We've signed up a few business parks and logistics yards that can't staff their night rounds any more. They want a four-wheeled patrol robot that finds its way by lidar, carries a pan-tilt camera, and has alarm lights and a loudspeaker so people notice it. It lives outdoors all year and gets hosed down, so IP55. We'd build about 100 a year. I'd like each to cost us under $9,000 with its sensors, and all the tooling together has to stay under $30,000.

It has to fit in 900 x 550 mm on the ground and 1,100 mm high wherever the camera points, and turn round inside a 1 m circle between parked cars. The camera must see over bonnets, so lens at 800 mm or more. I need at least 1.5 m/s, 15 degree ramps up and down (it must also park on them), and 50 mm kerbs. A round plus standby is 3.5 hours on one charge. Then it goes home, backs onto a dock by itself and is full again within 2.5 hours. We'll build the dock to suit your robot.

It works near people. It must stop when it touches something at either end, have a stop button in easy reach, and never drive off a loading dock or down a stair. Two people lift it into a van, so aim for 55 kg. Site technicians have hand tools only, and they need to reach the electronics and the battery without stripping the body. Everything else is up to you.

The designer's answer:

**What the yard asks of the wheels**

I size the drive for 63 kg, my estimate of the finished mass, and not for the 55 kg aim. On 15 degrees the weight pulls back with 63 x 9.81 x sin 15 = 160 N, and rolling adds about 18 N. Turning on the spot is harder, because all four tyres scrub. With a grip of 0.7, a wheelbase of 385 mm and a track of 355 mm, each side must push with about 159 N, which is 14 N m on a 180 mm wheel.

A 50 mm kerb in front of a 90 mm radius is mostly a question of grip. With equal axle loads the tyres need a coefficient of about 0.62, and all wheels together need 34 N m.

**Turning inside one metre**

Car steering loses at once. At 35 degrees of lock this wheelbase sweeps a circle of about 1.9 m. Skid steering turns about the robot's middle, and the bumper corners sweep about 870 mm. The price is tyre wear, whose rate is to be tested, and the 14 N m above.

**Two motors, four driven wheels**

Four hub motors would need four drives, and cables that flex with every wheel. I use two 250 W servo motors, one a side, with a belt to each wheel. Nothing electrical sits on a moving arm.

The tub between the tyres is only 134 mm wide inside, and each motor with brake and encoder is 142 mm long. They therefore lie lengthwise, side by side, each on a right-angle 8:1 reducer. Belt pulleys of 28 and 56 teeth make it 16:1.

- Speed: 3,000 / 16 = 188 rpm, or 1.77 m/s.
- Rated torque: 6 N m at the reducer, so 12 N m a side at the wheels. That is 24 / 0.09 = 267 N of push against the ramp's 178 N.
- Peak: 34 N m a side. It covers the standing turn, which exceeds the rating and so must stay short.
- Current: 13 A rated and 38 A peak a motor, from a driver axis good for 20 and 40 A. Both peaks make 76 A, and the electronics add about 3 A; the battery gives 80 A for 10 s, but its 40 A fuse is only sure to carry that for about a second, so the driver must cut the peaks off by then.
- Parking: a 1.3 N m motor brake holds 21 N m a side. The ramp needs 14 N m in all.

**Springing without slackening the belts**

Four rigid wheels would leave one in the air on broken paving, just when a skid turn needs grip. Each wheel gets its own milled 6061 arm. Both arms of a side pivot on the axis of the driving pulleys, so the belt length stays the same while a wheel moves 14 mm down or 19 mm up.

The arms' eyes are halved and share one sleeve, each on a crossed roller bearing, which takes the roughly 30 N m of cocking from a skid turn in an 8 mm width. The axle's clamped end is 2 mm eccentric; turning it tensions the belt. Slackened, it lets the wheel slide out of its belt.

Each belt runs in a case that swings with its arm: aluminium back plate, printed guard, stainless skid. The gaps are labyrinths and not seals, so fine grit will get in; belt life in it has to be tested.

**Heavy things low, dry things high**

The chassis is a tub of bent steel, with 3 mm side walls, 4 mm end walls and a 1.5 mm floor. It holds the motors and a 5.2 kg battery, which comes out from below between the walls' lower flanges. A 4.76 mm aluminium deck plate closes the tub and carries most of the electronics. A bulb seal round its rim presses on the body panels, and cables pass it in split glands. Wheel spray stays below, and the bay above can stay dry. The bay is closed, so its heat leaves through plate and shell while a fan stirs the air.

The camera stands on a welded 50.8 mm square steel tube, whose foot screws go through the deck plate into the side walls. Letting the printed mast cover carry it would save the tube, but plastic would creep and sway. Some 4 kg at 3 g on a 600 mm lever is 71 N m, about 16 MPa at the tube's cable hole. Camera, beacon, stop button and climate probe cables run up inside. A shorter post holds the lidar up through the front deck.

**A body that $30,000 can tool**

Injection moulds for panels over 700 mm long would use up the tooling money on their own. The large panels are vacuum formed from 3 mm ABS and trimmed on a router. This asks for draft, an even wall and no bosses, so the rails and collars are printed in ASA and glued in. The visor and side windows are formed black acrylic, which lets the infrared drop sensors look through.

Lamp lenses are printed in tinted resin and lacquered against the sun. Sheet parts are laser cut, and arms, rims and axles are machined from stock; none needs a die. Motors, reducers, belts, dampers, battery, computer, lidar and camera are bought.

**Stopping for people and edges**

A rubber safety edge spans each bumper. A latching stop button stands on each side of the alarm head; either one opens the drive contactor, removes the driver's torque and drops both brakes.

Two drop sensors behind the visor see the ground 579 mm ahead of where the front tyres touch it. From 1.8 m/s, with 50 ms of delay and friction of 0.4, a stop takes 0.09 + 0.41 = 0.50 m. Two more under the tail see it 339 mm behind the rear tyres' contact; backing is held to 1 m/s, and that stop takes 0.18 m.

**Docking and power**

The battery holds 25.6 V x 20 Ah = 512 Wh. At an average of 140 W that lasts 3.66 h. Computer, camera, lidar and router take 76 W of it; the rest is for driving, lamps and losses. Two brass strips on the tail take 13.5 A. About 3 A feeds the electronics meanwhile, so 20 Ah takes about 1.9 h.

**Building it and getting back in**

Each side wall is built on the bench with its motor, sleeve and arms. The end walls join them, then come belts, guards and wheels, the deck plate with its electronics, the mast and lidar, the panels, the bumpers, the head, the camera and the front deck. The battery goes in last.

For service, the front deck lifts off with six screws and bares the boards on the deck plate. With the robot on stands, eight floor screws free the battery. The sensors in the panels and bumpers have plugs, so their leads stay on the chassis.

**Check against the brief**

- Footprint 900 x 550 mm: met, 783 x about 492 mm.
- Height 1,100 mm: met, about 997 mm with the camera fully up.
- Turning circle 1 m: met, about 870 mm.
- Lens at 800 mm: met, 880 mm at its lowest tilt.
- Speed 1.5 m/s: met, 1.77 m/s.
- Ramp of 15 degrees, driving and parking: met on torque. At the top of a ramp, driven up or down, the drop sensors see an edge, because the slope can lie 0.99 m down the front pair's beam. These sensors reach 2 m, so at a mapped ramp the controller doesn't mute them but gives them a second limit of 1.05 m. With the body level on its springs that passes the slope, but one degree nose-up stretches 0.99 to 1.05 m, so the limit must be reworked for the springs' give on a climb. As set, it stops the robot at any drop over 1.05 x sin 35 - 0.32 = 0.28 m: at a dock, or at the second step of a stair, still about half a metre ahead of the tyres. The rear pair looks out too flat to tell them apart, so the robot must creep over nose first.
- 50 mm kerb: to be tested, but missed at the 0.4 used for stopping. Torque is there, but a grip of 0.62 is doubtful in the wet. Could wedges be laid at the kerbs? The sensor under the nose clears the kerb by 12 mm at ride height, and less while braking, so the robot must creep up to kerbs.
- Mass 55 kg: missed, about 63 kg by estimate, or 65 kg with a second battery pack. The steel tub is the first place to save. Aluminium side walls take off only about 3 kg; may it drive into the van on a ramp?
- Two-person lift: met on strength, even at the bumper's outer lip. Half of 65 kg snatched at 2 g is 638 N. At the lip it would bend a 3.04 mm end wall past its yield of 235 MPa, so the end walls are 4 mm thick: 638 x 71 / (116 x 4² / 6) = 146 MPa. The bumper's own 3.04 mm plate, about 140 mm wide between its screw holes, sees 638 x 55 / (140 x 3.04² / 6) = 163 MPa.
- 3.5 hours: missed once the battery ages; at an average of 140 W a new one passes by only 4%. A second pack of about 7 Ah must go behind the motors, where 96 mm of the tub's length is free: 27 x 25.6 x 0.8 / 140 = 3.95 h at 80% capacity, for about 2 kg more. How it is held, its fuse and leads, and how the two packs share load and charge have to be worked out. Cold and ageing are to be tested.
- Recharge within 2.5 hours: met above freezing, about 1.9 h. Missed in frost: LiFePO4 mustn't be charged below 0 °C, so the pack needs a heater, which isn't in the model yet. With the second pack too, a 3.5 h round takes out only 140 x 3.5 / 25.6 = 19 Ah; from flat, both packs would need 2.6 h, so the dock must then give 15 A. Backing onto the dock by itself is to be tested: the mast hides some 23 degrees behind from the lidar, so the dock needs marks to either side.
- IP55: to be tested with a jet. Charging strips and hatch pins depend on sealant. The closed bay's temperature is to be tested too.
- Stop on touch: missed at full speed, else to be tested. At full speed the robot still travels about half a metre after contact, so it must slow near people before it touches them. With anything within 1.5 m of the ultrasonic sensors on its way, the controller holds it to 0.1 m/s. A stop then takes 0.005 + 0.001 m, or 6 mm, and the rubber edge is 22 mm deep. Someone who steps in closer, or whom the sensors miss, is still struck faster. That stays open: 22 mm covers a stop from only about 0.25 m/s; may it go that slowly among people? Nor does the edge, 103 mm up, feel an overhanging tail lift; nose and tail need higher switch strips.
- Stop button in easy reach: met, 0.71 m above the ground on both sides of the alarm head. On the deck it would be only 0.49 m up, and people would have to stoop.
- Drop edges: met when driving straight on level ground at friction 0.4. Missed when turning beside an edge, since no drop sensor looks sideways; the route must keep clear of it. Each side needs drop sensors too; their aim has to be worked out. Missed too from full speed down a 15 degree ramp (1.4 m to stop) and on ice at a friction of 0.1 (1.7 m): the controller must hold it to 0.7 m/s there, and keep it off icy ramps, where it can't stop at all. Ramps and ice are to be tested.
- Hand-tool service: met, six screws to the boards and eight to the battery.
- Alarm lights and loudspeaker: fitted, four beacons and a 5 W speaker facing down through the deck plate. Whether people notice them is to be tested.
- $9,000 each and $30,000 of tooling: not costed; a parts list priced for 100 a year and tooling quotes must settle both. Formed and printed body parts, die-free metalwork and two motors instead of four serve it.

The model below doesn't yet have the drop sensors at the sides, the higher switch strips at nose and tail, the battery heater or the second battery pack. I won't release it without them, nor before the slowing near people and the second limit at ramps have been tested.

design.py (build123d, millimetres) builds the pieces and their assembly, and ends with product, the parts list, where each made piece names the folder of its shop programs. Its other words: bodies: what moves as one, the first standing still; joins: how the copies of a body hold; joints: a tree, each at 0 in the pose drawn; stops: copies that meet at the end of a range; loops: pins that close a linkage; couples: gears, screws, belts and cables; rolls: how it runs on the floor; springs: their two ends; cables: drawn only; order: each copy with the way it comes from, and how far; show: about six seconds of the product at work; along: threaded on before the wire is fixed; bends: pressed aside as the other moves; yearly: how many are made in a year; spec: the ratings, loads, sizes and flows of such a product; drives: what moves each axis; tools: tool points with their payload. Part 1 of 6:

FILE: design.py
"""Four-wheeled security patrol robot: skid steered on four sprung wheels, with a lidar, an alarm head and a pan-tilt camera.

x runs rearward from the middle of the wheelbase, the left side is -y, and the floor is z = 0.
"""
import math
from functools import cache

from build123d import *


# ---------------------------------------------------------------- body shell
WALL = 3  # formed panels
SEAM = 1  # gap between two panels
BOND = 0.1  # glue line
SILL_Z, SKIRT_Z = 81, 102  # lower edge of the shell; top of its chamfer
SKIRT_TUCK = 18  # the chamfer's run over the 32 mm below SKIRT_Z
WAIST_Z, BROW_Z = 228, 400  # the two levels at which the flank is given
WAIST_BOW, BROW_BOW = (246, 50, 7600), (218.5, 90, 5400)  # half width, x of the widest place, twice the radius
WAIST_CREASE = ((-304, 203), (50, 229), (330, 221))  # x, z
UNDER_LEAN = 0.17  # of the flank below the crease
NOSE_X, NOSE_CREASE_Z, NOSE_LEAN, CHIN_LEAN, NOSE_R = -367, 148, 0.135, 0.2, 1500
NOSE_HALF, NOSE_TAPER = 172, 0.13  # half width of the front face at its crease, and how it narrows upward
TAIL_X, TAIL_CREASE_Z, TAIL_LEAN, TAIL_R = 358, 172, 0.23, 3500
TAIL_CHAMFER = 10
CORNER_RADII = (40, 16, 7, 7)  # in plan, from the nose to the tail
SEAM_Y = 180  # the side panels wrap round both ends as far as this
SCOOP_X, SCOOP_FLARE = (-55, 52), 2.6
SCOOP_FLOOR = ((96, 226), (226, 236), (356, 228))  # z, y
ARCHES = (((-301, 70), (-274, 181, 8), (-118, 190, 8), (-85, 70)), ((91, 70), (123, 195, 8), (270, 190, 8), (297, 70)))  # x, z, radius
REVEAL, REVEAL_DRAFT = 5, 0.7  # turned-in rim of the arches: width, and run for each mm of depth
SIDE_TOP = ((372, 319), (217, 319, 8), (97, 386, 20), (42, 386, 60), (-301, 300, 25), (-372, 212))
WINDOW = ((-301, 288), (42, 374), (104, 374), (104, 392), (54, 421, 10), (-100, 408, 900), (-301, 381))
LIGHT_STRIPS, LIGHT_L, LIGHT_W = ((-200, 225, 5.5), (196, 238, -1)), 118, 9  # x, z, slope
NOSE_TOP = ((-190, 266), (-140, 225, 30), (-50, 221), (50, 221), (140, 225, 30), (190, 266))  # y, z
HEAD_LAMP = ((52, 222), (139, 226, 28), (178, 257), (153, 257, 4), (132, 238, 8), (64, 232, 4))
BRIM_SCREW_Y, BRIM_SCREW_Z = (42, 120), 382
BRIM_FACE_X, BRIM_PLAY = -321, 0.2  # the upright face on which the front deck slides down behind the visor
LAMP_SLOT = (100, 230, 64, 7)  # in the visor behind each lamp: y, z, length, width
VISOR_END_X = -302
VISOR_TOP = ((-230, 395), (-125, 395, 300), (0, 404, 1000), (125, 395, 300), (230, 395))
VISOR_FOOT = ((230, 288), (150, 214, 10), (-150, 214, 10), (-230, 288))
INTAKE_HALF, INTAKE_Z, INTAKE_POCKET = 83, (94, 199), (66, 100, 136, 9)  # pocket: half width, floor, roof, depth
NOSE_SONAR, TAIL_SONAR = (-366, 141, 185), (357, 146, 218)  # x of the collar's rim, y, z
COLLAR_D, COLLAR_FLANGE_D, SONAR_D, SONAR_L = 31, 39, 22, 20
SONAR_SEAT, SONAR_THREAD, SONAR_BARREL = 10, 12, 15  # how deep its head lies in the collar; a nut holds its barrel
TAIL_PROUD = WALL + 0.6  # the tail panel laps over the sides
TAIL_EDGE = ((208, SILL_Z), (220, 172, 150), (224, 235, 200), (181, 388, 18), (0, 403, 1800))  # y, z, radius: half of it
BOSS_X, BOSS_Z, BOSS_LEAN, BOSS_END_X = 353, 218, 0.21, 358  # flat middle of the tail panel
BOSS_HALF, BOSS_FLARE = ((140, 200), (207, 182), (420, 124)), 1.3  # z, half width
TAIL_POCKET = (((-140, 70), (-102, 126, 14), (102, 126, 14), (140, 70)), 12)  # outline, depth
HATCH_W, HATCH_H, HATCH_Z, HATCH_R = 154, 80, 319, 4
STRIP_L, STRIP_H, STRIP_Z = 110, 16, (182, 218)  # charging strips
POCKET_SCREW_Z = 110  # two screw heads in the tail's pocket
EDGE_CAP_Y, EDGE_PIN = 188, (371, 4)  # the seam of each end cap of a safety edge; x and diameter of its sunk pin
FLAP_SCREW_Y, FLAP_SCREW_Z, FLAP_Z, FLAP_T = (153, 188), 177, 162, 2  # the rubber flap high in each wheel well
SKIRT_LUG, SKIRT_LUG_SIZE = (182, 89), (16, 3)  # in the front corner of each front arch: y and z of its screw; height, thickness

# ---------------------------------------------------------------- decks
RIDGE = ((-380, 391), (-305, 421), (-220, 447), (-120, 467), (0, 478), (105, 479), (162, 476), (268, 461), (345, 445))  # x, z
CROWN, CROWN_Y = 17, 200  # the deck falls so far at this half width
CHEEK_PROUD, SHOULDER_R = 1.5, 12
DECK_SEAM_X = 162
CHEEK_X = 100  # behind this the cheeks are flat
CHEEK_TAPER = 0.035
CHEEK_NOSE = (-288, 150)  # ahead of this x they curl in, with half this radius
HUMP_FRONT, HUMP_HALF, HUMP_SPREAD, HUMP_SLOPE = -190, 38, 0.3, 1.05
HUMP_TOP = ((-260, 474), (-190, 481), (-100, 487), (-15, 489), (50, 479), (110, 462), (200, 430))
BRIM = ((-372, 0, 600), (-341, 160, 100))  # half of it, in plan
CHEEK_STATIONS = (-335, -320, -303, -282, -190, -100, -24, 52, 107, 161)
FRONT_CHEEK = ((-340, 387), (-323, 374), (-297, 374), (-100, 401, 1500), (52, 414, 16), (107, 382), (161, 419))  # lower edge: x, z
REAR_CHEEK = ((DECK_SEAM_X, 418, 8), (108, 381), (217, 320, 8), (345, 320))
LIP_X, LIP_BOW, LIP_FACE, LIP_UNDER = 334, 6, (5, 26), 38  # tail lip: tip, sweep in plan, rake and height of its face, angle of its underside
LIP_RADII = (8, 10, 4)
REAR_OPENING = (SEAM_Y - 6, 372)  # behind the tail panel: half width, top
TAIL_LAMP = (78, 9, 429)  # length, height, z
LIDAR_X, LIDAR_D, LIDAR_H, LIDAR_TOP = -100, 102, 78, 558
LIDAR_COLLAR_D, LIDAR_COLLAR_Z = 110, 492
BEZEL_D, BEZEL_EDGE_Z, BEZEL_PLAY = 136, 486, 2.5  # the blend round the collar: the deck's hole for it, the height of its edge, its gap to collar and plate
LIDAR_GASKET_T, LIDAR_GASKET_GAP, BEZEL_DRAIN_W = 6, 4.4, 4  # the foam ring on the lidar's plate, free and squeezed
BUTTON_X, BUTTON_D, BUTTON_BOSS, BUTTON_Z = 118, 16, 23, 481
MAST_X = 209
MAST_NOTCH, NOTCH_R = (44, 256), 8  # in the rear deck: half width, end
MAST_BAY = ((166, 59.6), (153.4, 47, 10), (153.4, -47, 10), (166, -59.6))  # in the front deck, so that it lifts off past the mast cover

# ---------------------------------------------------------------- fittings of the shell
RAILS = {"front": (((-284, 280), (-112, 325)), (-262, -135)), "rear": (((108, 360), (286, 310)), (130, 265))}  # x and top of the glued posts, x of the screws
RAIL_SCREW_Y, RAIL_T, RAIL_POST, RAIL_RIB = 180, 6, (24, 12), (192, 8, 24)  # post: width, depth at its top; rib: y, thickness, height
NOSE_SCREW, TAIL_SCREW = (-316, 80), (304, 100)  # x, y
SILL_SCREW, SILL_FOOT = (326, 68), (18, 28)  # nose and tail also stand on the bumper carriers: x, y; width and height of a foot
LEDGE_X, LEDGE_Z = TAIL_SONAR[0] - SONAR_L, (193, 211)  # the straight face across the tail on which the edge seal bears
INTAKE_BACK_X = -345
STRIP_BACK_X, STRIP_T, STRIP_SCREW_Y, STRIP_CARRIER_T = 347, (11, 14), 25, 6  # thickness at the ends and in the middle
STRIP_SPACER_D = 6  # each screw clamps its cable lug through a brass spacer, and not through the plastic
HATCH_PIVOT, HATCH_PIN, HATCH_BOX = (18, -6.5), 3, (160, 90, 28)  # pivot: up the slope, and outward
HATCH_OPENS, HATCH_MAGNETS = 90, (-12, 35)  # up the slope: one holds it shut, the other open
HATCH_DRAIN = (-41, -32)  # the box's floor at its mouth and at its back: it falls 6 degrees outward
SWITCH_AT, SOCKET_AT, RELEASE_AT, PANEL_PART_L, SWITCH_BODY = (42, -10), (-58, -10), (-24, -10), 20, (46, 26)  # body: across, deep
LED_STRIP = (76, 12, 2)
LENS_BACK = 7  # depth of the flat behind a lamp lens
TAIL_LENS_X = 323
SHELF_Z, TONGUE_T = 446, 6  # the mast's shelf carries both decks
TONGUE_SCREW, SADDLE_SCREW = (138, 36), ((196, 250), 96)
TONGUE_BOSS, TONGUE_SEAT_Z = (13, 477.4), 471  # round each screw of the front deck: diameter, top; the floor of its counterbore
BUTTON_PANEL, BUTTON_L = 8, 30  # what a button's nut clamps; its barrel
MAST_SKIRT_Z, MAST_SEAL_T, MAST_SEAL_GAP, MAST_SEAL_H = 468, 3.5, 2.4, 10
MAST_SOLE = ((DECK_SEAM_X - 0.5, 2), (205, 2.3), (245, 1.6), (285, 0.7))  # x, and how far the cover's foot is lifted for its seal
COLLAR_RING, LID_RING = (102, 3), (120, 2)  # O-rings: bore, cord
SEAL_BITE, TAPE_BITE = 0.8, 0.25  # each strip or thin stem is drawn as it lies, and so far into what presses it
FRONT_LIP_BITE, SIDE_LIP_BITE = 1.2, 1.7  # so are the foam lips at nose and windows, and the thicker ones on the side panels
SEAL_LAP, SEAL_T = 7, 3  # a strip behind a seam: how far it laps each panel, and its thickness
BRIM_SEAL, CHEEK_SEAL_W, VISOR_SEAL_W = (-1, 10, -296, 376), 5, 4  # brim: its two edges as depths under the paint, x and z of its ends
TAIL_SEAL, TAIL_SEAL_W = ((SEAM_Y + 8, 180), (SEAM_Y + 8, 340), (176, 386, 10)), 7  # half of its outer edge: y, z, radius

# ---------------------------------------------------------------- screw holes
PITCH = {3: 0.5, 4: 0.7, 5: 0.8, 6: 1, 8: 1.25}
CORE = {3: 2.5, 4: 3.3, 5: 4.2, 6: 5, 8: 6.8}
CLEAR = {3: 3.4, 4: 4.5, 5: 5.5, 6: 6.6, 8: 9}
SINK = {3: 6.9, 4: 9.2, 5: 11.4}  # ISO 10642 heads
PILOT = 2.3  # for a 2.9 tapping screw
INSERT_D, INSERT_L = 5, 6  # M4 heat-set insert
CLINCH = {4: (5.4, 7.9, 2), 5: (6.4, 8.7, 2), 6: (8.7, 11, 4)}  # clinch nuts: hole, body, height
CLINCH_D = {d: size[0] for d, size in CLINCH.items()}
G6, K6, N7 = 0.013, 0.01, 0.018  # the middle of these bearing fits: a g6 shaft and a K6 or N7 housing are so much under

# ---------------------------------------------------------------- chassis
STEEL_T, STEEL_R, THIN_T, THIN_R, PLATE_T = 3.04, 3, 1.52, 2, 4.76
TUB_X, TUB_Y, TUB_Z = 300, 70, (66, 203)  # half length, half width, foot and top of a side wall
TUB_LIPS = (50, 96)  # y of the free edges of its lower and upper flange
FLOOR_SCREW_X, FLOOR_SCREW_Y = (-270, -95, 95, 270), 57
FLOOR_LIP_Z = 76
DECK_Z = TUB_Z[1] + PLATE_T
DECK_SCREW_Y, FOOT_SCREW_X, FOOT = 86, 40, (106, 196)
DECK_OUTLINE = ((330, 168, 12), (334, 184, 12), (333, 224, 12), (200, 229, 300), (82, 231, 20), (60, 223, 20), (-63, 223, 20), (-85, 231, 20), (-200, 228, 300), (-296, 225, 12), (-340, 159, 30), (-347, 60, 300))  # half of it, 8 inside the panels
EDGE_SEAL = (8, 1.5)  # its channel: depth, wall
GLANDS = {"Motor gland": (44, ((-9, -8, 7), (-9, 8, 7), (3, -13, 4), (3, 13, 4), (12, -5, 5), (12, 5, 5))), "Battery gland": (24, ((-2, -4.5, 5), (-2, 4.5, 5), (5.5, 0, 3))),
          "End gland": (24, ((-4, -4, 3.5), (-4, 4, 3.5), (4, -4, 3.5), (4, 4, 3.5)))}  # hole in the deck plate; x, y and diameter of each cable
DECK_HOLES = {"motors": ((95, 0), "Motor gland"), "battery": ((-4, 36), "Battery gland"), "front": ((-307, 128), "End gland"), "rear": ((307, 128), "End gland")}
BREATHER = (-8, -44, 12)  # x, y, thread
END_SCREW_X, END_SCREW_Z, END_FLANGE = 279, (115, 178), (32, 95, 198)  # flange: width, foot, top
END_T, END_R = 4, 4  # two people may lift by the bumpers' outer lips, where 3 mm would yield
SPLASH, SPLASH_Z = (295, 196), (97, 196)  # closes each wheel well toward its end of the shell: x, y of its free edge; foot and top
BUMPER_X, BUMPER_HALF, BUMPER_Z, BUMPER_DEEP = 391, 213, (80, 103), 22
BUMPER_PLATE_Z, BUMPER_PLATE_X, BUMPER_NECK = 77, (305, 318), 58
END_FOOT_X, BUMPER_SCREW_X, BUMPER_SCREW_Y = 322, 314, (28, 48)
LOW_X, LOW_THREAD, LOW_SENSOR, LOW_L = 333, 16, (44, 15), 11  # the sensor under the nose, for what passes below the bumper: diameter and height, length of its barrel
DROP_TAB, DROP_TAB_SIZE, DROP_TOE, DROP_DIP = (320, 152), (25, 34), 15, 18  # under each rear tab a sensor sees the ground 339 behind its tyre; backing at 1 m/s, a stop on grass takes 177
VISOR_DROP, VISOR_DROP_TOE, VISOR_DROP_DIP = (108, 320), 12, 35  # y, z: behind the visor each front sensor sees the ground 579 ahead of its tyre; from 1.8 m/s, with 50 ms of delay and friction 0.4, a stop takes 503
DROP_SENSOR, DROP_SCREWS = (20, 32, 11), (14, 12.7)  # screws: back from the bend, and to each side
EDGE_LEAD, EDGE_NOTCH_W = (100, 94), 12  # y, z: the safety edge's socket stands through the carrier's lip; its plug lies in an open notch of the panel, and drops with the bumper
SENSOR_SOCKET, SENSOR_STUB, SENSOR_PLUG, SENSOR_ELBOW = (6, 7), (8, 8), (10, 26), (9, 16)  # M8, IEC 61076-2-104: each a diameter and a length; an angled plug's height and reach
BATTERY, BATTERY_X = (246, 98, 116), -165  # it passes between the lower flanges
BATTERY_STEP, BATTERY_SOCKETS = (40, 22), {"Battery plug": 32, "Gauge plug": -30}  # its sockets lie in a step under its rear end, open to the floor: length, height; their y
BATTERY_PAD, BATTERY_PAD_T, FOAM_SQUEEZE = (190, 60), 6, 0.3
SIDE_PAD_OUTLINE = [(0, 0), (68, 0), (68, 25, 3), (30, 25, 10), (0, 13, 2)]  # up, and out from the wall: a ramp leads the battery in, which squeezes it to 18
SIDE_PAD_T, SIDE_PAD_X, SIDE_PAD_Z = 25, 60, 92
STRAP_SCREW_X, STRAP_SCREW_Z = (125, 215), 172
TUBE, TUBE_WALL, TUBE_R = 50.8, 2, 4
LIDAR_PLATE_D, LIDAR_SCREW_D = 126, 84  # four M4 in the lidar's base
CAP_T, CAP_SCREW, CAP_LEDGE = 6.35, 16, 1.5  # the ledge takes the weld, which is dressed flush
SHELF_PLAY, SHELF_PIN, SHELF_PIN_X = 0.35, (4, 60), 12  # a side, round a tube that is sold 0.5 over at most; the spring pin on which the shelf lies for welding
TUBE_PLAY, TUBE_NOTCH = 1.6, (28, 9)  # of the mast cover and the head on the tube; the notch that passes the upper grommet and its leads

# ---------------------------------------------------------------- running gear
WHEEL_D, TYRE_Y, RIM_D = 180, (150, 205), 128
COVER_SCREWS, COVER_FACE_D, COVER_BOSS_D = (118, 6), 94, 32
PIVOT_Z = 113
BELT_PITCH, BELT_W, BELT_TEETH, PULLEY_TEETH, ARM_L = 5, 15, 120, (28, 56), 193.72  # 600-5MGT-15: each belt pulls 135 N at rated torque, 380 N at peak
PULLEY_Y, PULLEY_W = 106.5, 20  # the front belt runs inboard of the rear one
REDUCER_RATIO, REDUCER_FACE_Y, REDUCER_BOLTS, REDUCER_PILOT, REDUCER_SHAFT = 8, 97, 52, 40, 14
MOTOR_SIZE, MOTOR_Y, MOTOR_X, MOTOR_BOLTS, MOTOR_PILOT = 60, 32, 58, 70, 50
MOTOR_LENGTHS = (78, 36, 28)  # stator, brake, encoder
ARM_Y, ARM_T, EYE_T, EYE_SHOULDER, EYE_D, EYE_BORE = 89.5, 27, 9.8, 2, 104, 81  # the seat is 7.8 deep, so a ring of 8 +0/-0.12 stands 0.08 to 0.2 proud
PIVOT_BEARING, PIVOT_SHOULDER_D = (70, 86, 8, 77.5), 74  # crossed roller ring RA7008: bore, outside, width, inner ring; it bears 370 N m of cocking, and a skid turn brings 30
KEEPER_T, KEEPER_SCREWS = STEEL_T, (93, 8, 22.5)  # eight M4 at 1.5 N m press the outer ring with 8 kN, which 170 N m of cocking would lift
SLEEVE_FLANGE, SLEEVE_BOLTS, SLEEVE_SPIGOT, SLEEVE_L, PIVOT_CAP_T = (104, 5), 92, 66, 32.5, 3
CAP_DRAW = 0.5  # the pivot cap stands so far off the sleeve's end; both rings and the turned lengths can be 0.32 short at worst
ARM_BOSS_D, CRANK_D, CRANK_THROW = 50, 32, 2
AXLE_COLLAR, AXLE_D, SPANNER_HOLES = (38, 2.5), 25, (2.5, 5, 14)  # holes in the axle's end: diameter, depth, pitch; a pin spanner in them turns the eccentric and sets the belt's tension
PINCH_X, PINCH_HALF, SLIT = 30, 12, 1.5
LUG, LUG_R, DAMPER_TOP, DAMPER_EYE_W = (140, 31), 10, (62, 182), 10
DAMPER_STROKE, SPRING_SEATS, SPRING_D, SPRING_WIRE = (-10, 7), (16, 76), 24, 3.6  # stroke: in and out from ride height; the spring gives 122 N and 7 N/mm at the wheel
ARM_SWING = (-4.3, 5.6)  # 14 mm of droop and 19 of bump at the wheel; spring and bump stop take 3 J over the static load, with the piston still 1 mm from its end
BUMP_X, BUMP_POST, BUMP_STOP, BUMP_STUD = 185, (20, 49), (25, 21, 20), (6, 18, 2)  # post: diameter, length; rubber: both diameters, height; stud: thread, length, plate
GUARD_SCREW_X, BACK_SCREW_X, GUARD_RADII = (104, 138), 121, (34, 49)  # the screws are reached through the wheel arch; the radii are inside, round each pulley
GUARD_T, GUARD_FACE_T, GUARD_PLAY, BACK_T, BACK_REBATE = 3.5, 1.6, 0.8, 1.9, 1.7  # the guard's wall and face, and its gap to what swings past it; the back plate, and how far it is let into the wall
GUARD_LIP, RIM_GROOVE = (97, 102, 4), (10, 4)  # a lip on the guard runs in a groove of the rim, as a labyrinth: both diameters, height; width, depth
GUARD_STEP_X, GUARD_PLUG, BACK_DRAIN_D = 40, (75, 25), 6  # plug: x, hole; through it the belt is plucked for the tension gauge
SKID_X, SKID_RAMP, SKID_MARGIN = 43, (52, 36), 7  # where the skid starts; angle and length of its ramp; from its edges to its screws
HUB_Y = PULLEY_Y + 2 * PULLEY_W
HUB_L, HUB_NOSE_D, HUB_BOLTS, HUB_BEARING_Z = 54.5, 34, 45, (14, 38)
HUB_BEARING = (20, 42, 12, 27)  # 6004: bore, outside, width, inner ring
RIM_POCKET = (58, 108, 42)  # inner and outer diameter, depth
ARM_DROOP = math.asin((PIVOT_Z - WHEEL_D / 2) / ARM_L)
AXLE_X = ARM_L * math.cos(ARM_DROOP)

# ---------------------------------------------------------------- mast and alarm head
MAST_FOOT, MAST_TOP = (455, 116, 118, 212), (664, 87, 92, MAST_X)  # z, length, width, x
MAST_CHAMFER, MAST_RECESS, MAST_RECESS_DEPTH = 10, ((176, 494, 6), (249, 483, 6), (240, 627, 6), (180, 627, 6)), 5
MAST_SCREW = (33, 22)
HEAD_Z, HEAD_KNEE_Z, HEAD_TOP = MAST_TOP[0], 696, 764
HEAD_SIZE, HEAD_CORNER, HEAD_FOOT, HEAD_FOOT_CORNER = 180, 38, 130, 8
LID_T, LID_CHAMFER, LID_SCREW_D = 7, 5, 106
LID_PAD, LID_THREAD = (14, 4.5), 8.2  # a square pad under each of the camera's screws keeps its hole blind: size, height
PROBE_Y, PROBE_THREAD, PROBE_CAP, PROBE_L = 54.5, 12, (15, 10), 20  # the climate probe hangs in free air, in the shade of the head's right overhang
PROBE_WASHER_T, PROBE_GAP = 1.5, 1.1  # its sealing washer, free and fitted
HEAD_GASKET_T = 2
LENS_TOP, LENS_Y, LENS_TAB = 723, 46, (49, 690, 9)  # the black tab in each lens: half width, foot, corner
BLANK_D, BLANK_FACE_D, BLANK_Z = 38, 27, 722
TWIN_Y, TWIN_Z, TWIN_LENS_D = 17, 724, 15
MIC_Y, MIC_Z = 20, 681
STOP_Z = 712  # a stop button on each side of the head
BEACON_PORT = (10, 11)
BEACON_BOARD, BEACON_R, BEACON_Z, BEACON_SCREW_X, BOARD_T = (46, 32), 82, 711, 18, 1.6  # one board behind each corner window

# ---------------------------------------------------------------- camera; heights count from the head's top, or from the tilt axis
CAMERA_FOOT_D, CAMERA_FLANGE, CAMERA_BOLTS, PAN_SEAM_Z, YOKE_SEAM_Z = 117, (148, 3), 133, 33, 44
DOME = ((-60, 38), (-10, 70, 30), (24, 70, 30), (60, 52))  # the yoke from the side
TILT_Z, TILT_POSE, TILT_RANGE, PAN_RANGE = 107, 5, (-10, 30), 348
NECK = ((55, 50, 26, 51), (67, 42, 38, 55), (77, 39, 45.7, 57.5), (89, 46, 46, 59))  # z, length, inner and outer y
EAR_D, EAR_Y, EAR_CAP = 66, (45.5, 60), (52, 1.6)
CAMERA_FRONT, CAMERA_SEAM_X, CAMERA_REAR = (-94, 88, -22, 76, 25), -82, (90, 80, -14, 60, 17)  # x, width, foot, top, radius
BARREL_D, BARREL_Y = 62, 44.5
HOOD_X, HOOD_GAP, HOOD_T = (-112, 99), 1.5, 2
HOOD_EDGE = ((-113, 78), (-94, 56, 20), (30, 27, 12), (92, 38, 10), (100, 62))
LENS_Z, WINDOW_D, LAMP_AT, LAMP_D = 26, 46, (35, 10), 10
FACE_RIM, FACE_DEPTH, LENS_RING_D, WINDOW_T = 3, 2, 56, 2  # the sunk face of the camera, and the ring round its lens
PAN_GAP, PAN_SPINDLE, TILT_SPINDLE = 0.8, (30, 22), (20, 54)  # spindles: diameter, reach

# ---------------------------------------------------------------- electronics on the deck plate: x, y, length, width, height, sockets
UNITS = {"Computer": (-232, 0, 140, 140, 58, ("Speaker plug", "USB plug", "Network plug", "Serial plug", "USB plug", "CAN plug", "Supply plug")),
         "Servo driver": (10, -150, 160, 97, 31, ("CAN plug", "Safety plug", "Right motor plug", "Right encoder plug", "Left motor plug", "Left encoder plug")),
         "Router": (-125, -134, 104, 60, 26, ("Supply plug", "Network plug", "Network plug", "Network plug")), "Inertial unit": (15, -4, 56, 36, 18, ("USB plug",)),
         "Converter": (-125, 134, 96, 60, 32, ("Converter plug", "Supply plug", "Supply plug")), "Contactor": (146, 138, 86, 40, 46, ("Coil plug",)), "Fuse holder": (62, 62, 70, 28, 20, ())}
PLUGS = {"Battery plug": (24, 14, 28, 9, 1, "sealed latching power plug, IP67, 2 poles, 46 A and 90 A peak"), "Gauge plug": (12, 8, 22, 9, 1, "sealed latching signal plug, IP67, 3 poles"),
         "Converter plug": (12, 7, 22, 9, 1, "latching plug for 24 V, 2 poles, 23 A"), "Supply plug": (6, 10, 20, 9, 1, "latching plug for 12 V, 2 poles, 9 A"),
         "Left motor plug": (21, 9, 24, 9, -1, "latching motor plug, 3 poles, 30 A and 60 A peak, code A"), "Right motor plug": (21, 9, 24, 9, 1, "latching motor plug, 3 poles, 30 A and 60 A peak, code B"),
         "Left encoder plug": (13, 7, 17, 7, -1, "latching signal plug, 8 poles, code A"), "Right encoder plug": (13, 7, 17, 7, 1, "latching signal plug, 8 poles, code B"),
         "Safety plug": (10, 7, 17, 7, -1, "latching signal plug, 6 poles, 5 A"), "Coil plug": (10, 10, 20, 9, -1, "latching plug, 4 poles, 9 A"), "CAN plug": (7, 7, 17, 7, 1, "latching signal plug, 4 poles"),
         "Serial plug": (10, 5, 17, 7, 1, "latching signal plug, 3 poles"), "Speaker plug": (7, 5, 17, 7, -1, "latching signal plug, 2 poles"),
         "Network plug": (11.7, 8, 23, 13, 1, "RJ45 plug, shielded"), "USB plug": (12, 4.5, 22, 9, 1, "USB A plug")}  # width, height, length, how deep it goes in, side of its key, what it is
PLUG_KEY, SOCKET_Z, SOCKET_ROW = 1.5, 13, 20
TERMINALS = {"Fuse holder": ((-14, 0), (14, 0)), "Contactor": ((-18, 0), (18, 0)), "Servo driver": ((54, -6), (24, -6))}  # M5 screw terminals on top, for the battery current
SWITCH_TERMINALS = ((-12, 0), (12, 0))
TERMINAL, CABLE_LUG = (12, 3, 10), (10, 1, 6, 22)  # post: diameter, height, thread; lug: width, thickness, barrel, length
POWER_PORTS = {"supply": (70, -28), "converter": (38, -42), "strips": (72, 30), "socket": (72, 12), "charge": (70, -5), "probe": (42, 36),
               "stop": (19, -43), "coil": (-12, -45), "driver": (-28, -45), "release": (-44, -45), "call": (-58, -45), "left brake": (-6, -33), "right brake": (-18, -33), "data": (-40, -35), "battery": (-54, -35),
               "rear edge": (59, 45), "rear drop sensors": (42, 45), "tail sonars": (24, 45), "red beacons": (-11, 45), "blue beacons": (-22, 45), "right lamps": (-33, 45), "left lamps": (-44, 45), "head lamps": (-55, 45), "tail lamp": (-65, 45),
               "fan": (-74, 30), "front drop sensors": (-74, 12), "nose sonars": (-74, -7), "front edge": (-74, -24)}
POWER_BOARD, POWER_BOARD_AT, POWER_BOARD_HOLES, STANDOFF_H = (160, 100), (10, 152), ((-75, 0, 75), (-45, 45)), 8
FAN_AT, FAN, FAN_GUARD_T, FAN_RISE = (-232, 134), (60, 25, 50), 1, 20  # size, height, hole pitch; it stirs the air of the closed bay against the deck plate: 70 W leave by plate and shell at about 10 K
SPEAKER_AT, SPEAKER, SPEAKER_GASKET_T = (200, -134), (66, 33, 53), 2


# ---------------------------------------------------------------- drawing aids
X, Y, Z = Vector(1, 0, 0), Vector(0, 1, 0), Vector(0, 0, 1)
SIDE_VIEW, END_VIEW = Plane.XZ, Plane.YZ  # (x, z) seen from the left; (y, z) seen from behind
CUT, KEEP = Mode.SUBTRACT, Mode.INTERSECT


def segments(points, closed=True):
    """Lines (a, b) and arcs (a, b, middle, radius; + turns left) along corners given as (u, v) or (u, v, radius)."""
    spots, runs = [Vector(p[0], p[1]) for p in points], []
    for k, p in enumerate(points):
        here, radius = spots[k], p[2] if len(p) > 2 else 0
        if not radius or not closed and k in (0, len(points) - 1):
            runs.append((here, here))
            continue
        back, on = (spots[k - 1] - here).normalized(), (spots[(k + 1) % len(spots)] - here).normalized()
        half = math.acos(back.dot(on)) / 2
        middle = here + (back + on).normalized() * radius * (1 / math.sin(half) - 1)
        runs.append((here + back * radius / math.tan(half), here + on * radius / math.tan(half), middle, math.copysign(radius, on.cross(back).Z)))
    out = []
    for k, run in enumerate(runs):
        out += [run] * (len(run) > 2)
        after = runs[(k + 1) % len(runs)][0]
        if (closed or k < len(runs) - 1) and (after - run[1]).length > 1e-6:
            out.append((run[1], after))
    return out


def wire(points):
    return Wire([Edge.make_three_point_arc(s[0], s[2], s[1]) if len(s) > 2 else Edge.make_line(*s) for s in segments(points)])


def inset(points, by, least=0.6):
    """The outline moved inward (outward if negative), with its radii following."""
    spots = [Vector(p[0], p[1]) for p in points]
    hand = math.copysign(1, sum(a.cross(b).Z for a, b in zip(spots, spots[1:] + spots[:1])))
    out = []
    for k, p in enumerate(points):
        a, b = (spots[k] - spots[k - 1]).normalized(), (spots[(k + 1) % len(spots)] - spots[k]).normalized()
        q = spots[k] + Z.cross(a + b) * hand * by / (1 + a.dot(b))
        radius = max(p[2] - by * hand * math.copysign(1, a.cross(b).Z), least) if len(p) > 2 and p[2] else 0
        out.append((q.X, q.Y, radius))
    return out


def oblong(length, width, radius=0, at=(0, 0), turn=0):
    corners = [Vector(u * length / 2, v * width / 2).rotate(Axis.Z, turn) for u, v in ((-1, -1), (1, -1), (1, 1), (-1, 1))]
    return [(at[0] + c.X, at[1] + c.Y, radius) for c in corners]


def octagon(length, width, corner, at=(0, 0)):
    a, b = length / 2, width / 2
    quarter = [(a, b - corner), (a - corner, b)]
    half = quarter + [(-u, v) for u, v in quarter[::-1]]
    return [(at[0] + u, at[1] + v) for u, v in half + [(-u, -v) for u, v in half]]


def both_sides(half):
    """An outline that is even about u = 0, from the half with u >= 0."""
    return [*half, *[(-p[0], *p[1:]) for p in half[::-1] if p[0]]]


def ring(d, count, start=0):
    return [(d / 2 * math.cos(math.radians(start + 360 * k / count)), d / 2 * math.sin(math.radians(start + 360 * k / count))) for k in range(count)]


def prism(points, start, end, plane=Plane.XY):
    return Solid.extrude(plane.offset(start) * Face(wire(points)), plane.z_dir * (end - start))


def tapered(levels, plane=Plane.XY):
    """Straight runs between outlines, each given as (height, outline)."""
    return Solid.make_loft([plane.offset(h) * wire(points) for h, points in levels], ruled=True)


def block(xs, ys, zs):
    return Solid.make_box(*(abs(b - a) for a, b in (xs, ys, zs)), Plane((min(xs), min(ys), min(zs))))


def rod(d, at, way, length):
    return Solid.make_cylinder(d / 2, length, Plane(at, z_dir=way))


def turned(profile):
    """A body of revolution about z from (diameter, z) or (diameter, z, radius)."""
    return Solid.revolve(Plane.XZ * Face(wire([(p[0] / 2, *p[1:]) for p in profile])), 360, Axis.Z)


def tapped(d, at, way, depth):
    """A blind thread, and its core hole two pitches further."""
    return [rod(d, at, way, depth), rod(CORE[d], at, way, depth + 2 * PITCH[d])]


def countersunk(d, at, way, length):
    return stand(at, way) * turned([(0, -1), (SINK[d], -1), (SINK[d], 0), (CLEAR[d], (SINK[d] - CLEAR[d]) / 2), (CLEAR[d], length), (0, length)])


def folded(back, thick, radius):
    """The section of a bent sheet, whose one face runs through the corners given and whose metal lies to their left."""
    spots = [Vector(p) for p in back]
    ways = [(b - a).normalized() for a, b in zip(spots, spots[1:])]
    near, far = [], []
    for spot, a, b in zip(spots, ways[:1] + ways, ways + ways[-1:]):
        turn, other = (a.cross(b).Z > 1e-6) - (a.cross(b).Z < -1e-6), spot + Z.cross(a + b) * thick / (1 + a.dot(b))
        near.append((spot.X, spot.Y, abs(turn) * (radius + thick * (turn > 0))))
        far.append((other.X, other.Y, abs(turn) * (radius + thick * (turn < 0))))
    return near + far[::-1]


def grid(us, vs):
    return [(u, v) for u in us for v in vs]


def pair(value):
    return -value, value


def stand(at, way, across=None):
    """The place whose origin is at, and whose z points along way."""
    return Location(Plane(at, z_dir=way) if across is None else Plane(at, x_dir=across, z_dir=way))


def through(rows, x):
    """The value at x on a smooth curve through (x, value) rows."""
    k = max(0, min(len(rows) - 2, sum(r[0] <= x for r in rows) - 1))
    slope = lambda i: (rows[min(i + 1, len(rows) - 1)][1] - rows[max(i - 1, 0)][1]) / (rows[min(i + 1, len(rows) - 1)][0] - rows[max(i - 1, 0)][0])
    (x0, a), (x1, b) = rows[k], rows[k + 1]
    t, h = (x - x0) / (x1 - x0), x1 - x0
    return (1 + 2 * t) * (1 - t) ** 2 * a + t * (1 - t) ** 2 * h * slope(k) + t * t * (3 - 2 * t) * b + t * t * (t - 1) * h * slope(k + 1)


def higher(a, b, blend):
    """The higher of two surfaces, blended where they meet."""
    return blend * math.log(math.exp((a - max(a, b)) / blend) + math.exp((b - max(a, b)) / blend)) + max(a, b)


def steps(a, b, count):
    return [a + (b - a) * k / count for k in range(count + 1)]


def meeting(solid, start, way):
    """Where a ray first meets the solid, and the outward normal there."""
    return min(((p, n) for p, n in solid.find_intersection_points(Axis(start, way))), key=lambda hit: (hit[0] - Vector(start)).dot(Vector(way)))


# ---------------------------------------------------------------- the skin; depth is measured inward from the paint
def flank_y(x, z):
    low, high = (half - (x - widest) ** 2 / bow for half, widest, bow in (WAIST_BOW, BROW_BOW))
    return low + (high - low) * (z - WAIST_Z) / (BROW_Z - WAIST_Z)


def nose_x(y, z):
    return NOSE_X + y * y / (2 * NOSE_R) + NOSE_LEAN * (z - NOSE_CREASE_Z)


def tail_x(y, z):
    return TAIL_X - y * y / (2 * TAIL_R) - TAIL_LEAN * (z - TAIL_CREASE_Z)


def plan(z, depth, nose, flank, tail):
    """The body in plan: a bowed nose, flanks and tail, and four bevelled corners. nose, tail: (x in the middle, half width); flank: three points."""
    front, rear = (nose[0] + nose[1] ** 2 / (2 * NOSE_R), nose[1]), (tail[0] - tail[1] ** 2 / (2 * TAIL_R), tail[1])
    left = lambda p: (p[0], -p[1])
    edges = [Edge.make_three_point_arc(left(front), (nose[0], 0), front), Edge.make_line(front, flank[0]), Edge.make_three_point_arc(*flank), Edge.make_line(flank[2], rear),
             Edge.make_three_point_arc(rear, (tail[0], 0), left(rear)), Edge.make_line(left(rear), left(flank[2])), Edge.make_three_point_arc(*map(left, flank[::-1])), Edge.make_line(left(flank[0]), left(front))]
    face = Face(Wire(edges))
    for corner, radius in zip((front, flank[0], flank[2], rear), CORNER_RADII):
        face = face.fillet_2d(radius, [v for v in face.vertices() if math.dist((v.X, abs(v.Y)), corner) < 0.01])
    return Pos(0, 0, z) * (face.outer_wire().offset_2d(-depth * 1.015) if depth else face.outer_wire())


def upper_plan(z, depth):
    half = flank_y(tail_x(WAIST_BOW[0], z), z) - TAIL_CHAMFER + 1
    xs = (WAIST_CREASE[0][0], WAIST_CREASE[1][0], tail_x(half, z) - TAIL_CHAMFER)
    return plan(z, depth, (nose_x(0, z), NOSE_HALF - NOSE_TAPER * (z - NOSE_CREASE_Z)), [(x, flank_y(x, z)) for x in xs], (tail_x(0, z), half))


def lower_plan(z, depth, tuck=0):
    ys = [flank_y(x, crease) + UNDER_LEAN * (z - crease) - tuck for x, crease in WAIST_CREASE]
    end, half = TAIL_X + TAIL_LEAN * (z - TAIL_CREASE_Z), ys[2] - TAIL_CHAMFER
    xs = (WAIST_CREASE[0][0], WAIST_CREASE[1][0], end - half ** 2 / (2 * TAIL_R) - TAIL_CHAMFER)
    return plan(z, depth, (NOSE_X - CHIN_LEAN * (z - NOSE_CREASE_Z), NOSE_HALF + NOSE_TAPER * (z - NOSE_CREASE_Z) - tuck), list(zip(xs, ys)), (end, half))


@cache
def upper_body(depth):
    return Solid.make_loft([upper_plan(z, depth) for z in (SILL_Z - 16, BROW_Z + 40)], ruled=True)


@cache
def lower_body(depth, skirt=True):
    foot = SKIRT_Z - 32
    levels = [lower_plan(foot, depth, SKIRT_TUCK + 0.22 * depth), lower_plan(SKIRT_Z + 0.3 * depth, depth)] if skirt else [lower_plan(foot, depth)]
    return Solid.make_loft([*levels, lower_plan(BROW_Z + 30, depth)], ruled=True)


@cache
def body(depth):
    with BuildPart() as part:
        add(upper_body(depth))
        add(lower_body(depth), mode=KEEP)
    return part.part


def scoop(depth):
    """The dish in the left flank, between the wheels."""
    a, b, reach = SCOOP_X[0] - 0.19 * depth, SCOOP_X[1] + 0.19 * depth, 25
    return tapered([(z, [(a, depth - y), (b, depth - y), (b + reach * SCOOP_FLARE, depth - y - reach), (a - reach * SCOOP_FLARE, depth - y - reach)]) for z, y in SCOOP_FLOOR])


def reveal(arch, depth):
    """The turned-in rim of a wheel arch in the left flank."""
    rim = [(arch[0][0] - 4, 50), *arch[1:3], (arch[3][0] + 4, 50)]
    levels = []
    for sunk in (-6, 22):
        spots = inset(rim, sunk * REVEAL_DRAFT - REVEAL - depth * (math.hypot(1, REVEAL_DRAFT) + 0.6 * UNDER_LEAN))
        (xa, za), (xb, zb) = (p[:2] for p in arch[1:3])
        ya, yb = (flank_y(x, through(WAIST_CREASE, x)) + UNDER_LEAN * (z - through(WAIST_CREASE, x)) for x, z in ((xa, za), (xb, zb)))
        lay = lambda p: Vector(p.X, sunk - ya - UNDER_LEAN * (p.Y - za) - (yb - ya - UNDER_LEAN * (zb - za)) * (p.X - xa) / (xb - xa), p.Y)
        levels.append(Wire([Edge.make_three_point_arc(lay(s[0]), lay(s[2]), lay(s[1])) if len(s) > 2 else Edge.make_line(*map(lay, s)) for s in segments(spots)]))
    return Solid.make_loft(levels, ruled=True)


@cache
def flank(depth):
    """The left side of the body, from a little inside the seams outward, with its dish and arch rims."""
    with BuildPart() as part:
        add(body(depth))
        add(block((-400, 400), (-300, -SEAM_Y + 15 + depth), (0, BROW_Z + depth)), mode=KEEP)
        add([scoop(depth), *(reveal(arch, depth) for arch in ARCHES)], mode=CUT)
    return part.part


def deck_z(x, y):
    return through(RIDGE, x) - CROWN * (y / CROWN_Y) ** 2


def cheek_y(x, z):
    return flank_y(min(x, CHEEK_X), z) + CHEEK_PROUD - CHEEK_TAPER * max(x - CHEEK_X, 0) - min(x - CHEEK_NOSE[0], 0) ** 2 / CHEEK_NOSE[1]


def hump_z(x, y):
    """The front deck with the hump that the lidar stands on."""
    top = through(HUMP_TOP, x) - 0.5 * CROWN * (y / CROWN_Y) ** 2
    outside = higher(HUMP_FRONT - x, (abs(y) - HUMP_HALF - HUMP_SPREAD * (x - HUMP_FRONT)) * 0.95, 7)
    return higher(deck_z(x, y), top - HUMP_SLOPE * higher(outside, 0, 2.5), 2.5)


def deck_point(x, s):
    """A point of the front deck's paint: s runs 0 to 1 over the top, 1 to 2 round the shoulder, and 2 to 3 down the cheek."""
    edge = cheek_y(x, deck_z(x, CROWN_Y) - SHOULDER_R)
    lean, fall = math.atan(cheek_y(x, 0) - cheek_y(x, 1)), math.atan(2 * CROWN * (edge - SHOULDER_R) / CROWN_Y ** 2)
    start = edge - SHOULDER_R * (math.cos(lean) - math.sin(fall))
    if abs(s) <= 1:
        return Vector(x, s * start, hump_z(x, s * start))
    turn = fall + (math.pi / 2 - lean - fall) * min(abs(s) - 1, 1)
    y, z = start + SHOULDER_R * (math.sin(turn) - math.sin(fall)), hump_z(x, start) + SHOULDER_R * (math.cos(turn) - math.cos(fall))
    down = max(abs(s) - 2, 0) * (z - 335)
    return Vector(x, math.copysign(y + down * math.tan(lean), s), z - down)


@cache
def front_deck_body(depth):
    """All that lies under the front deck, down to a level below its cheeks."""
    half = [*steps(0, 0.64, 16), 0.69, 0.75, 0.81, 0.87, 0.92, 0.96, 0.99, 1.2, 1.5, 1.8, 2.02, 2.12, 2.3, 2.6, 3]
    across = [-s for s in half[:0:-1]] + half
    run = [0.0]
    for a, b in zip(across, across[1:]):
        run.append(run[-1] + (deck_point(0, b) - deck_point(0, a)).length)
    along = [-372, -350, -325, -300, -278, -260, *steps(-247, -157, 10), -146, -132, *steps(-115, 85, 10), 100, 118, 140, 156, 172]
    sunk = lambda x, s: deck_point(x, s) - (deck_point(x + 0.1, s) - deck_point(x - 0.1, s)).cross(deck_point(x, s + 0.002) - deck_point(x, s - 0.002)).normalized() * depth
    sections = []
    for x in along:
        points = [sunk(x, s) for s in across]
        points = [Vector(x, p.Y, p.Z + (x - p.X) * (deck_z(x + 0.5, 0) - deck_z(x - 0.5, 0)) * (abs(s) < 2)) for p, s in zip(points, across)] if x in (along[0], along[-1]) else points
        sections.append(Wire([Edge.make_spline(points, parameters=run), Edge.make_line(points[-1], points[0])]))
    return Solid.make_loft(sections)


def rear_deck_section(share, tuck, depth):
    """The rear deck seen from the side, at a share of its half width; tuck draws the outline in, round the shoulder."""
    y = min(abs(share) * 212, CROWN_Y + 5)
    tip = LIP_X - LIP_BOW * (y / CROWN_Y) ** 2
    brow = (tip, deck_z(tip, y))
    chin = (tip - LIP_FACE[0], brow[1] - LIP_FACE[1] + 4 * (y / CROWN_Y) ** 2)
    slope = math.tan(math.radians(LIP_UNDER))
    run = (chin[0] - tail_x(y, chin[1])) / (1 + TAIL_LEAN * slope)
    side = [(90, 290), (tail_x(y, 290), 290), (chin[0] - run, chin[1] - run * slope, LIP_RADII[2]), (*chin, LIP_RADII[1]), (*brow, LIP_RADII[0]), (185, deck_z(185, y) + 2, 900), (90, deck_z(90, y) + 1)]
    margin = SHOULDER_R - math.sqrt(max((SHOULDER_R - depth) ** 2 - (SHOULDER_R - depth - tuck) ** 2, 0)) if tuck else SHOULDER_R
    lay = lambda p: Vector(p.X, share * (cheek_y(CHEEK_X, p.Y) - CHEEK_TAPER * (p.X - CHEEK_X) - margin), p.Y)
    curve = lambda s: Edge.make_spline([lay(p) for p in Edge.make_three_point_arc(s[0], s[2], s[1]).positions(steps(0, 1, 6))])
    return Wire([curve(s) if len(s) > 2 else Edge.make_line(*map(lay, s)) for s in segments(inset(side, depth + tuck, least=1))])


@cache
def rear_deck_body(depth):
    tucks = [(SHOULDER_R - depth) * (1 - math.cos(math.radians(a))) for a in steps(0, 72, 4)]
    runs = [[(share, 0) for share in steps(-1, 1, 6)], [(-1, t) for t in tucks], [(1, t) for t in tucks]]
    with BuildPart() as part:
        add([Solid.make_loft([rear_deck_section(share, tuck, depth) for share, tuck in run]) for run in runs], clean=False)
    return part.part


def boss_x(z):
    return min(BOSS_X - BOSS_LEAN * (z - BOSS_Z), BOSS_END_X)


@cache
def tail_body(depth):
    """The tail panel's solid: a lap over the body's end, the flat boss on it, and the pocket over the bumper."""
    lap = depth - TAIL_PROUD
    shape, sunk = TAIL_POCKET
    bow = lambda z, rise: [(270, -240), (TAIL_X + rise * (z - TAIL_CREASE_Z) - lap * 1.03 - 240 ** 2 / (2 * TAIL_R), -240), (TAIL_X + rise * (z - TAIL_CREASE_Z) - lap * 1.03 + 240 ** 2 / (2 * TAIL_R), 0, TAIL_R - 10), (TAIL_X + rise * (z - TAIL_CREASE_Z) - lap * 1.03 - 240 ** 2 / (2 * TAIL_R), 240), (270, 240)]
    knee = BOSS_Z - (BOSS_END_X - BOSS_X) / BOSS_LEAN
    half_at = lambda z: through(BOSS_HALF, z) - 0.35 * depth
    boss = lambda z, x: [(x - 22, -half_at(z) - 22 * BOSS_FLARE), (x, -half_at(z), 14 - depth), (x, half_at(z), 14 - depth), (x - 22, half_at(z) + 22 * BOSS_FLARE)]
    floor = TAIL_X + TAIL_PROUD + TAIL_LEAN * (shape[1][1] - TAIL_CREASE_Z)
    with BuildPart() as part:
        add(tapered([(z, bow(z, -TAIL_LEAN)) for z in (60, 425)]))
        add(tapered([(z, boss(z, BOSS_X - BOSS_LEAN * (z - BOSS_Z) - depth * 1.02)) for z in (knee - 40, 420)]))
        add(tapered([(z, bow(z, TAIL_LEAN)) for z in (62, 423)]) & block((275, BOSS_END_X - depth), (-235, 235), (64, 415)), mode=KEEP)
        add(tapered([(floor - sunk - depth, inset(shape, -0.55 * depth)), (floor + 10, inset(shape, -0.55 * depth - 0.65 * (sunk + depth + 10)))], END_VIEW).moved(Pos(0, 0, -0.65 * sunk)), mode=CUT)
    return part.part


# ---------------------------------------------------------------- formed panels
SIDE_OUTLINE = [(-372, SILL_Z), *[(p[0] + (q[0] - p[0]) * (SILL_Z - p[1]) / (q[1] - p[1]), SILL_Z) if k in (0, 3) else p for arch in ARCHES for k, (p, q) in enumerate(zip(arch, (arch[1], None, None, arch[2])))], (372, SILL_Z), *SIDE_TOP]
LIGHT_SLOTS = [oblong(LIGHT_L + 1, LIGHT_W + 1, 3.5, (x, z), slope) for x, z, slope in LIGHT_STRIPS]
NOSE_OUTLINE = [(190, SILL_Z), (-190, SILL_Z), *NOSE_TOP]
INTAKE_OPENING = oblong(2 * INTAKE_HALF + 1, INTAKE_Z[1] - INTAKE_Z[0] + 1, 4, (0, sum(INTAKE_Z) / 2))
LAMP_SLOTS = [oblong(LAMP_SLOT[2], LAMP_SLOT[3], 3.4, (s * LAMP_SLOT[0], LAMP_SLOT[1]), s * 4) for s in (-1, 1)]
HATCH_OPENING = oblong(HATCH_W + 2, HATCH_H + 2, HATCH_R + 1, (0, HATCH_Z))
STRIP_SLOTS = [oblong(STRIP_L + 1, STRIP_H + 1, 3.4, (0, z)) for z in STRIP_Z]
TAIL_LAMP_SLOT = oblong(TAIL_LAMP[0] + 1, TAIL_LAMP[1] + 1, 3.4, (0, TAIL_LAMP[2]))
REAR_CUTOUT = oblong(2 * REAR_OPENING[0], 160, 12, (0, REAR_OPENING[1] - 80))
NOTCH = oblong(2 * (MAST_NOTCH[1] - DECK_SEAM_X), 2 * MAST_NOTCH[0], NOTCH_R, (DECK_SEAM_X, 0))


def edge_notch(side):
    return oblong(EDGE_NOTCH_W, 2 * (EDGE_LEAD[1] - SILL_Z) + EDGE_NOTCH_W, 5, (side * EDGE_LEAD[0], SILL_Z))


@cache
def brim_screws():
    return [meeting(upper_body(WALL + BOND), (-400, s * y, BRIM_SCREW_Z), X) for y, s in grid(BRIM_SCREW_Y, (-1, 1))]


def brim_insert(at, out):
    """Where the insert for a brim screw begins."""
    return at - out * ((at.X - BRIM_FACE_X) / out.X + 0.5)


@cache
def make_left_side():
    with BuildPart() as panel:
        add(flank(0))
        add(flank(WALL), mode=CUT)
        add(prism(SIDE_OUTLINE, SEAM_Y, 300, SIDE_VIEW), mode=KEEP)
        add([prism(slot, 200, 300, SIDE_VIEW) for slot in LIGHT_SLOTS], mode=CUT)
    return panel.part


def make_right_side():
    with BuildPart() as panel:
        add(make_left_side().mirror(Plane.XZ))
    return panel.part


def make_nose():
    with BuildPart() as panel:
        add(body(0) & block((-400, -300), (SEAM - SEAM_Y, SEAM_Y - SEAM), (0, 300)))
        add(body(WALL), mode=CUT)
        add(prism(NOSE_OUTLINE, -400, -290, END_VIEW), mode=KEEP)
        add([prism(INTAKE_OPENING, -400, -290, END_VIEW), *(rod(COLLAR_D + 1, (-400, s * NOSE_SONAR[1], NOSE_SONAR[2]), X, 100) for s in (-1, 1))], mode=CUT)
        add(prism(edge_notch(-1), -400, -300, END_VIEW), mode=CUT)
    return panel.part

def make_visor():
    with BuildPart() as panel:
        add(upper_body(WALL + BOND) & block((-400, VISOR_END_X), (-300, 300), (200, 420)))
        add(upper_body(2 * WALL + BOND), mode=CUT)
        add(prism([*VISOR_TOP, *VISOR_FOOT], -400, -290, END_VIEW), mode=KEEP)
        add([prism(slot, -400, -290, END_VIEW) for slot in LAMP_SLOTS], mode=CUT)
        add([rod(CLEAR[4], at + out, -out, 8) for at, out in brim_screws()], mode=CUT)
    return panel.part


@cache
def make_left_window():
    with BuildPart() as panel:
        add(upper_body(WALL + BOND) & prism(WINDOW, 150, 300, SIDE_VIEW))
        add(upper_body(2 * WALL + BOND), mode=CUT)
    return panel.part


def make_right_window():
    with BuildPart() as panel:
        add(make_left_window().mirror(Plane.XZ))
    return panel.part


def front_deck_plan():
    """The router's line round the front deck; along each cheek it leaves a narrow upright land."""
    def land(x):
        a, b = next(ends for ends in zip(FRONT_CHEEK, FRONT_CHEEK[1:]) if x <= ends[1][0])
        top, low = deck_point(x, 2), deck_point(x, 3)
        return top.Y + (low.Y - top.Y) * (top.Z - a[1] - (b[1] - a[1]) * (x - a[0]) / (b[0] - a[0]) - 5) / (top.Z - low.Z) - 0.4

    half = [*BRIM, *[(x, land(x), 10 if x < -300 else 60) for x in CHEEK_STATIONS[:-1]], (DECK_SEAM_X, land(CHEEK_STATIONS[-1]), 0)]
    return [*[(x, -y, r) for x, y, r in half[:0:-1]], *half]


def make_front_deck():
    with BuildPart() as panel:
        add(front_deck_body(0) & prism([(-380, FRONT_CHEEK[0][1]), *FRONT_CHEEK, (FRONT_CHEEK[-1][0], 520), (-380, 520)], -260, 260, SIDE_VIEW))
        add(front_deck_body(WALL), mode=CUT)
        add(prism(front_deck_plan(), 300, 530), mode=KEEP)
        add([rod(BEZEL_D, (LIDAR_X, 0, 440), Z, 80), rod(BUTTON_BOSS + 1, (BUTTON_X, 0, 440), Z, 80)], mode=CUT)
        add([prism(MAST_BAY, 440, 520), *(rod(TONGUE_BOSS[0] + 1, (TONGUE_SCREW[0], y, 440), Z, 80) for y in pair(TONGUE_SCREW[1]))], mode=CUT)
    return panel.part


def make_rear_deck():
    with BuildPart() as panel:
        add(rear_deck_body(0) & prism([*REAR_CHEEK, (REAR_CHEEK[-1][0], 520), (DECK_SEAM_X, 520)], -260, 260, SIDE_VIEW))
        add(rear_deck_body(WALL), mode=CUT)
        add([prism(REAR_CUTOUT, 270, 360, END_VIEW), prism(TAIL_LAMP_SLOT, 300, 360, END_VIEW), prism(NOTCH, 430, 520)], mode=CUT)
    return panel.part


def make_tail_panel():
    with BuildPart() as panel:
        add(tail_body(0) & prism(both_sides(TAIL_EDGE), 285, 380, END_VIEW))
        add(tail_body(WALL), mode=CUT)
        add([prism(shape, 290, 380, END_VIEW) for shape in (HATCH_OPENING, *STRIP_SLOTS)], mode=CUT)
        add([rod(COLLAR_D + 1, (300, s * TAIL_SONAR[1], TAIL_SONAR[2]), X, 100) for s in (-1, 1)], mode=CUT)
        add([prism(edge_notch(1), 300, 400, END_VIEW), *(rod(CLEAR[4], (300, y, POCKET_SCREW_Z), X, 100) for y in pair(SILL_SCREW[1]))], mode=CUT)
    return panel.part


# ---------------------------------------------------------------- printed fittings of the shell
def seal_room():
    """What the edge seal takes round the deck plate's rim."""
    deep, wall = EDGE_SEAL
    low, top = TUB_Z[1] - wall - 0.5, DECK_Z + wall + 0.5
    return prism(oblong(800, 600), low, top) - prism(inset(PLATE_OUTLINE, deep + 1), low, top)


@cache
def side_rail(end):
    """Screwed to the deck plate beside its two posts, which stiffen the side panel up to its top edge. It is glued in on a jig that holds the panel by its arches and the rail by its screw holes."""
    posts, screws = RAILS[end]
    half, inner, ends = RAIL_POST[0] / 2, RAIL_SCREW_Y - 10, [x for x, _ in posts]
    rib, thick, high = RAIL_RIB
    with BuildPart() as rail:
        add([prism([(-inner, DECK_Z), (-260, DECK_Z), (-260, top), (WALL + RAIL_POST[1] - flank_y(x, top), top), (-rib, DECK_Z + high), (-inner, DECK_Z + RAIL_T)], x - half, x + half, END_VIEW) for x, top in posts])
        add(body(WALL + BOND), mode=KEEP)
        add([block(ends, (-inner, -rib), (DECK_Z, DECK_Z + RAIL_T)), block(ends, (-rib, -rib - thick), (DECK_Z, DECK_Z + high))])
        add([seal_room(), *(rod(CLEAR[4], (x, -RAIL_SCREW_Y, DECK_Z), Z, RAIL_T) for x in screws)], mode=CUT)
    return rail.part


def mirrored(piece):
    with BuildPart() as other:
        add(piece.mirror(Plane.XZ))
    return other.part


def make_left_front_rail():
    return side_rail("front")


def make_left_rear_rail():
    return side_rail("rear")


def make_right_front_rail():
    return mirrored(side_rail("front"))


def make_right_rear_rail():
    return mirrored(side_rail("rear"))


def light_seat(k, side=-1):
    """The flat behind a side light, facing inward."""
    x, z, slope = LIGHT_STRIPS[k]
    out = Vector(flank_y(x - 0.5, z) - flank_y(x + 0.5, z), side, flank_y(x, z - 0.5) - flank_y(x, z + 0.5)).normalized()
    along = X.rotate(Axis.Y, -slope)
    return Plane(Vector(x, side * flank_y(x, z), z) - out * LENS_BACK, x_dir=along - out * along.dot(out), z_dir=-out)


def side_lens(k):
    x, z, slope = LIGHT_STRIPS[k]
    with BuildPart() as lens:
        add(prism(oblong(LIGHT_L, LIGHT_W, 3, (x, z), slope), 200, 300, SIDE_VIEW) & upper_body(0))
        add(prism(oblong(LIGHT_L + 8, LIGHT_W + 8, 4, (x, z + 1), slope), 200, 300, SIDE_VIEW) & upper_body(WALL + BOND))
        add(prism(oblong(200, 60), 0, 60, light_seat(k)), mode=CUT)
    return lens.part


def make_left_front_lens():
    return side_lens(0)


def make_left_rear_lens():
    return side_lens(1)


def make_right_front_lens():
    return mirrored(side_lens(0))


def make_right_rear_lens():
    return mirrored(side_lens(1))


@cache
def make_right_head_lamp():
    with BuildPart() as lens:
        add(upper_body(0) & prism(HEAD_LAMP, -400, -300, END_VIEW))
        add(upper_body(WALL), mode=CUT)
    return lens.part


def make_left_head_lamp():
    return mirrored(make_right_head_lamp())


def make_tail_lens():
    with BuildPart() as lens:
        add(prism(oblong(*TAIL_LAMP[:2], 3, (0, TAIL_LAMP[2])), TAIL_LENS_X, 360, END_VIEW) & rear_deck_body(-0.5))
        add(prism(oblong(TAIL_LAMP[0] + 10, TAIL_LAMP[1] + 6, 3, (0, TAIL_LAMP[2])), TAIL_LENS_X, 360, END_VIEW) & rear_deck_body(WALL + BOND))
    return lens.part


@cache
def visor_seat(side):
    """Where a front drop sensor hangs, with x along its beam."""
    beam = (-X).rotate(Axis.Y, -VISOR_DROP_DIP).rotate(Axis.Z, -side * VISOR_DROP_TOE)
    at = meeting(upper_body(2 * WALL + BOND), (-400, side * VISOR_DROP[0], VISOR_DROP[1]), X)[0]
    return stand(at - beam * (DROP_SENSOR[0] / 2 + 7), beam.cross(Z.cross(beam)), beam)


@cache
def make_right_drop_holder():
    """Glued behind the visor, whose black acrylic passes infrared"""
    length, width, _ = DROP_SENSOR
    with BuildPart() as holder:
        add(visor_seat(1) * block((-length / 2, length / 2 + 2), pair(width / 2 + 2), (0, 18)) & upper_body(2 * WALL + 3 * BOND))
        add([visor_seat(1) * rod(PILOT, (0, v, 0), Z, 9) for v in pair(DROP_SCREWS[1])], mode=CUT)
    return holder.part


def make_left_drop_holder():
    return mirrored(make_right_drop_holder())
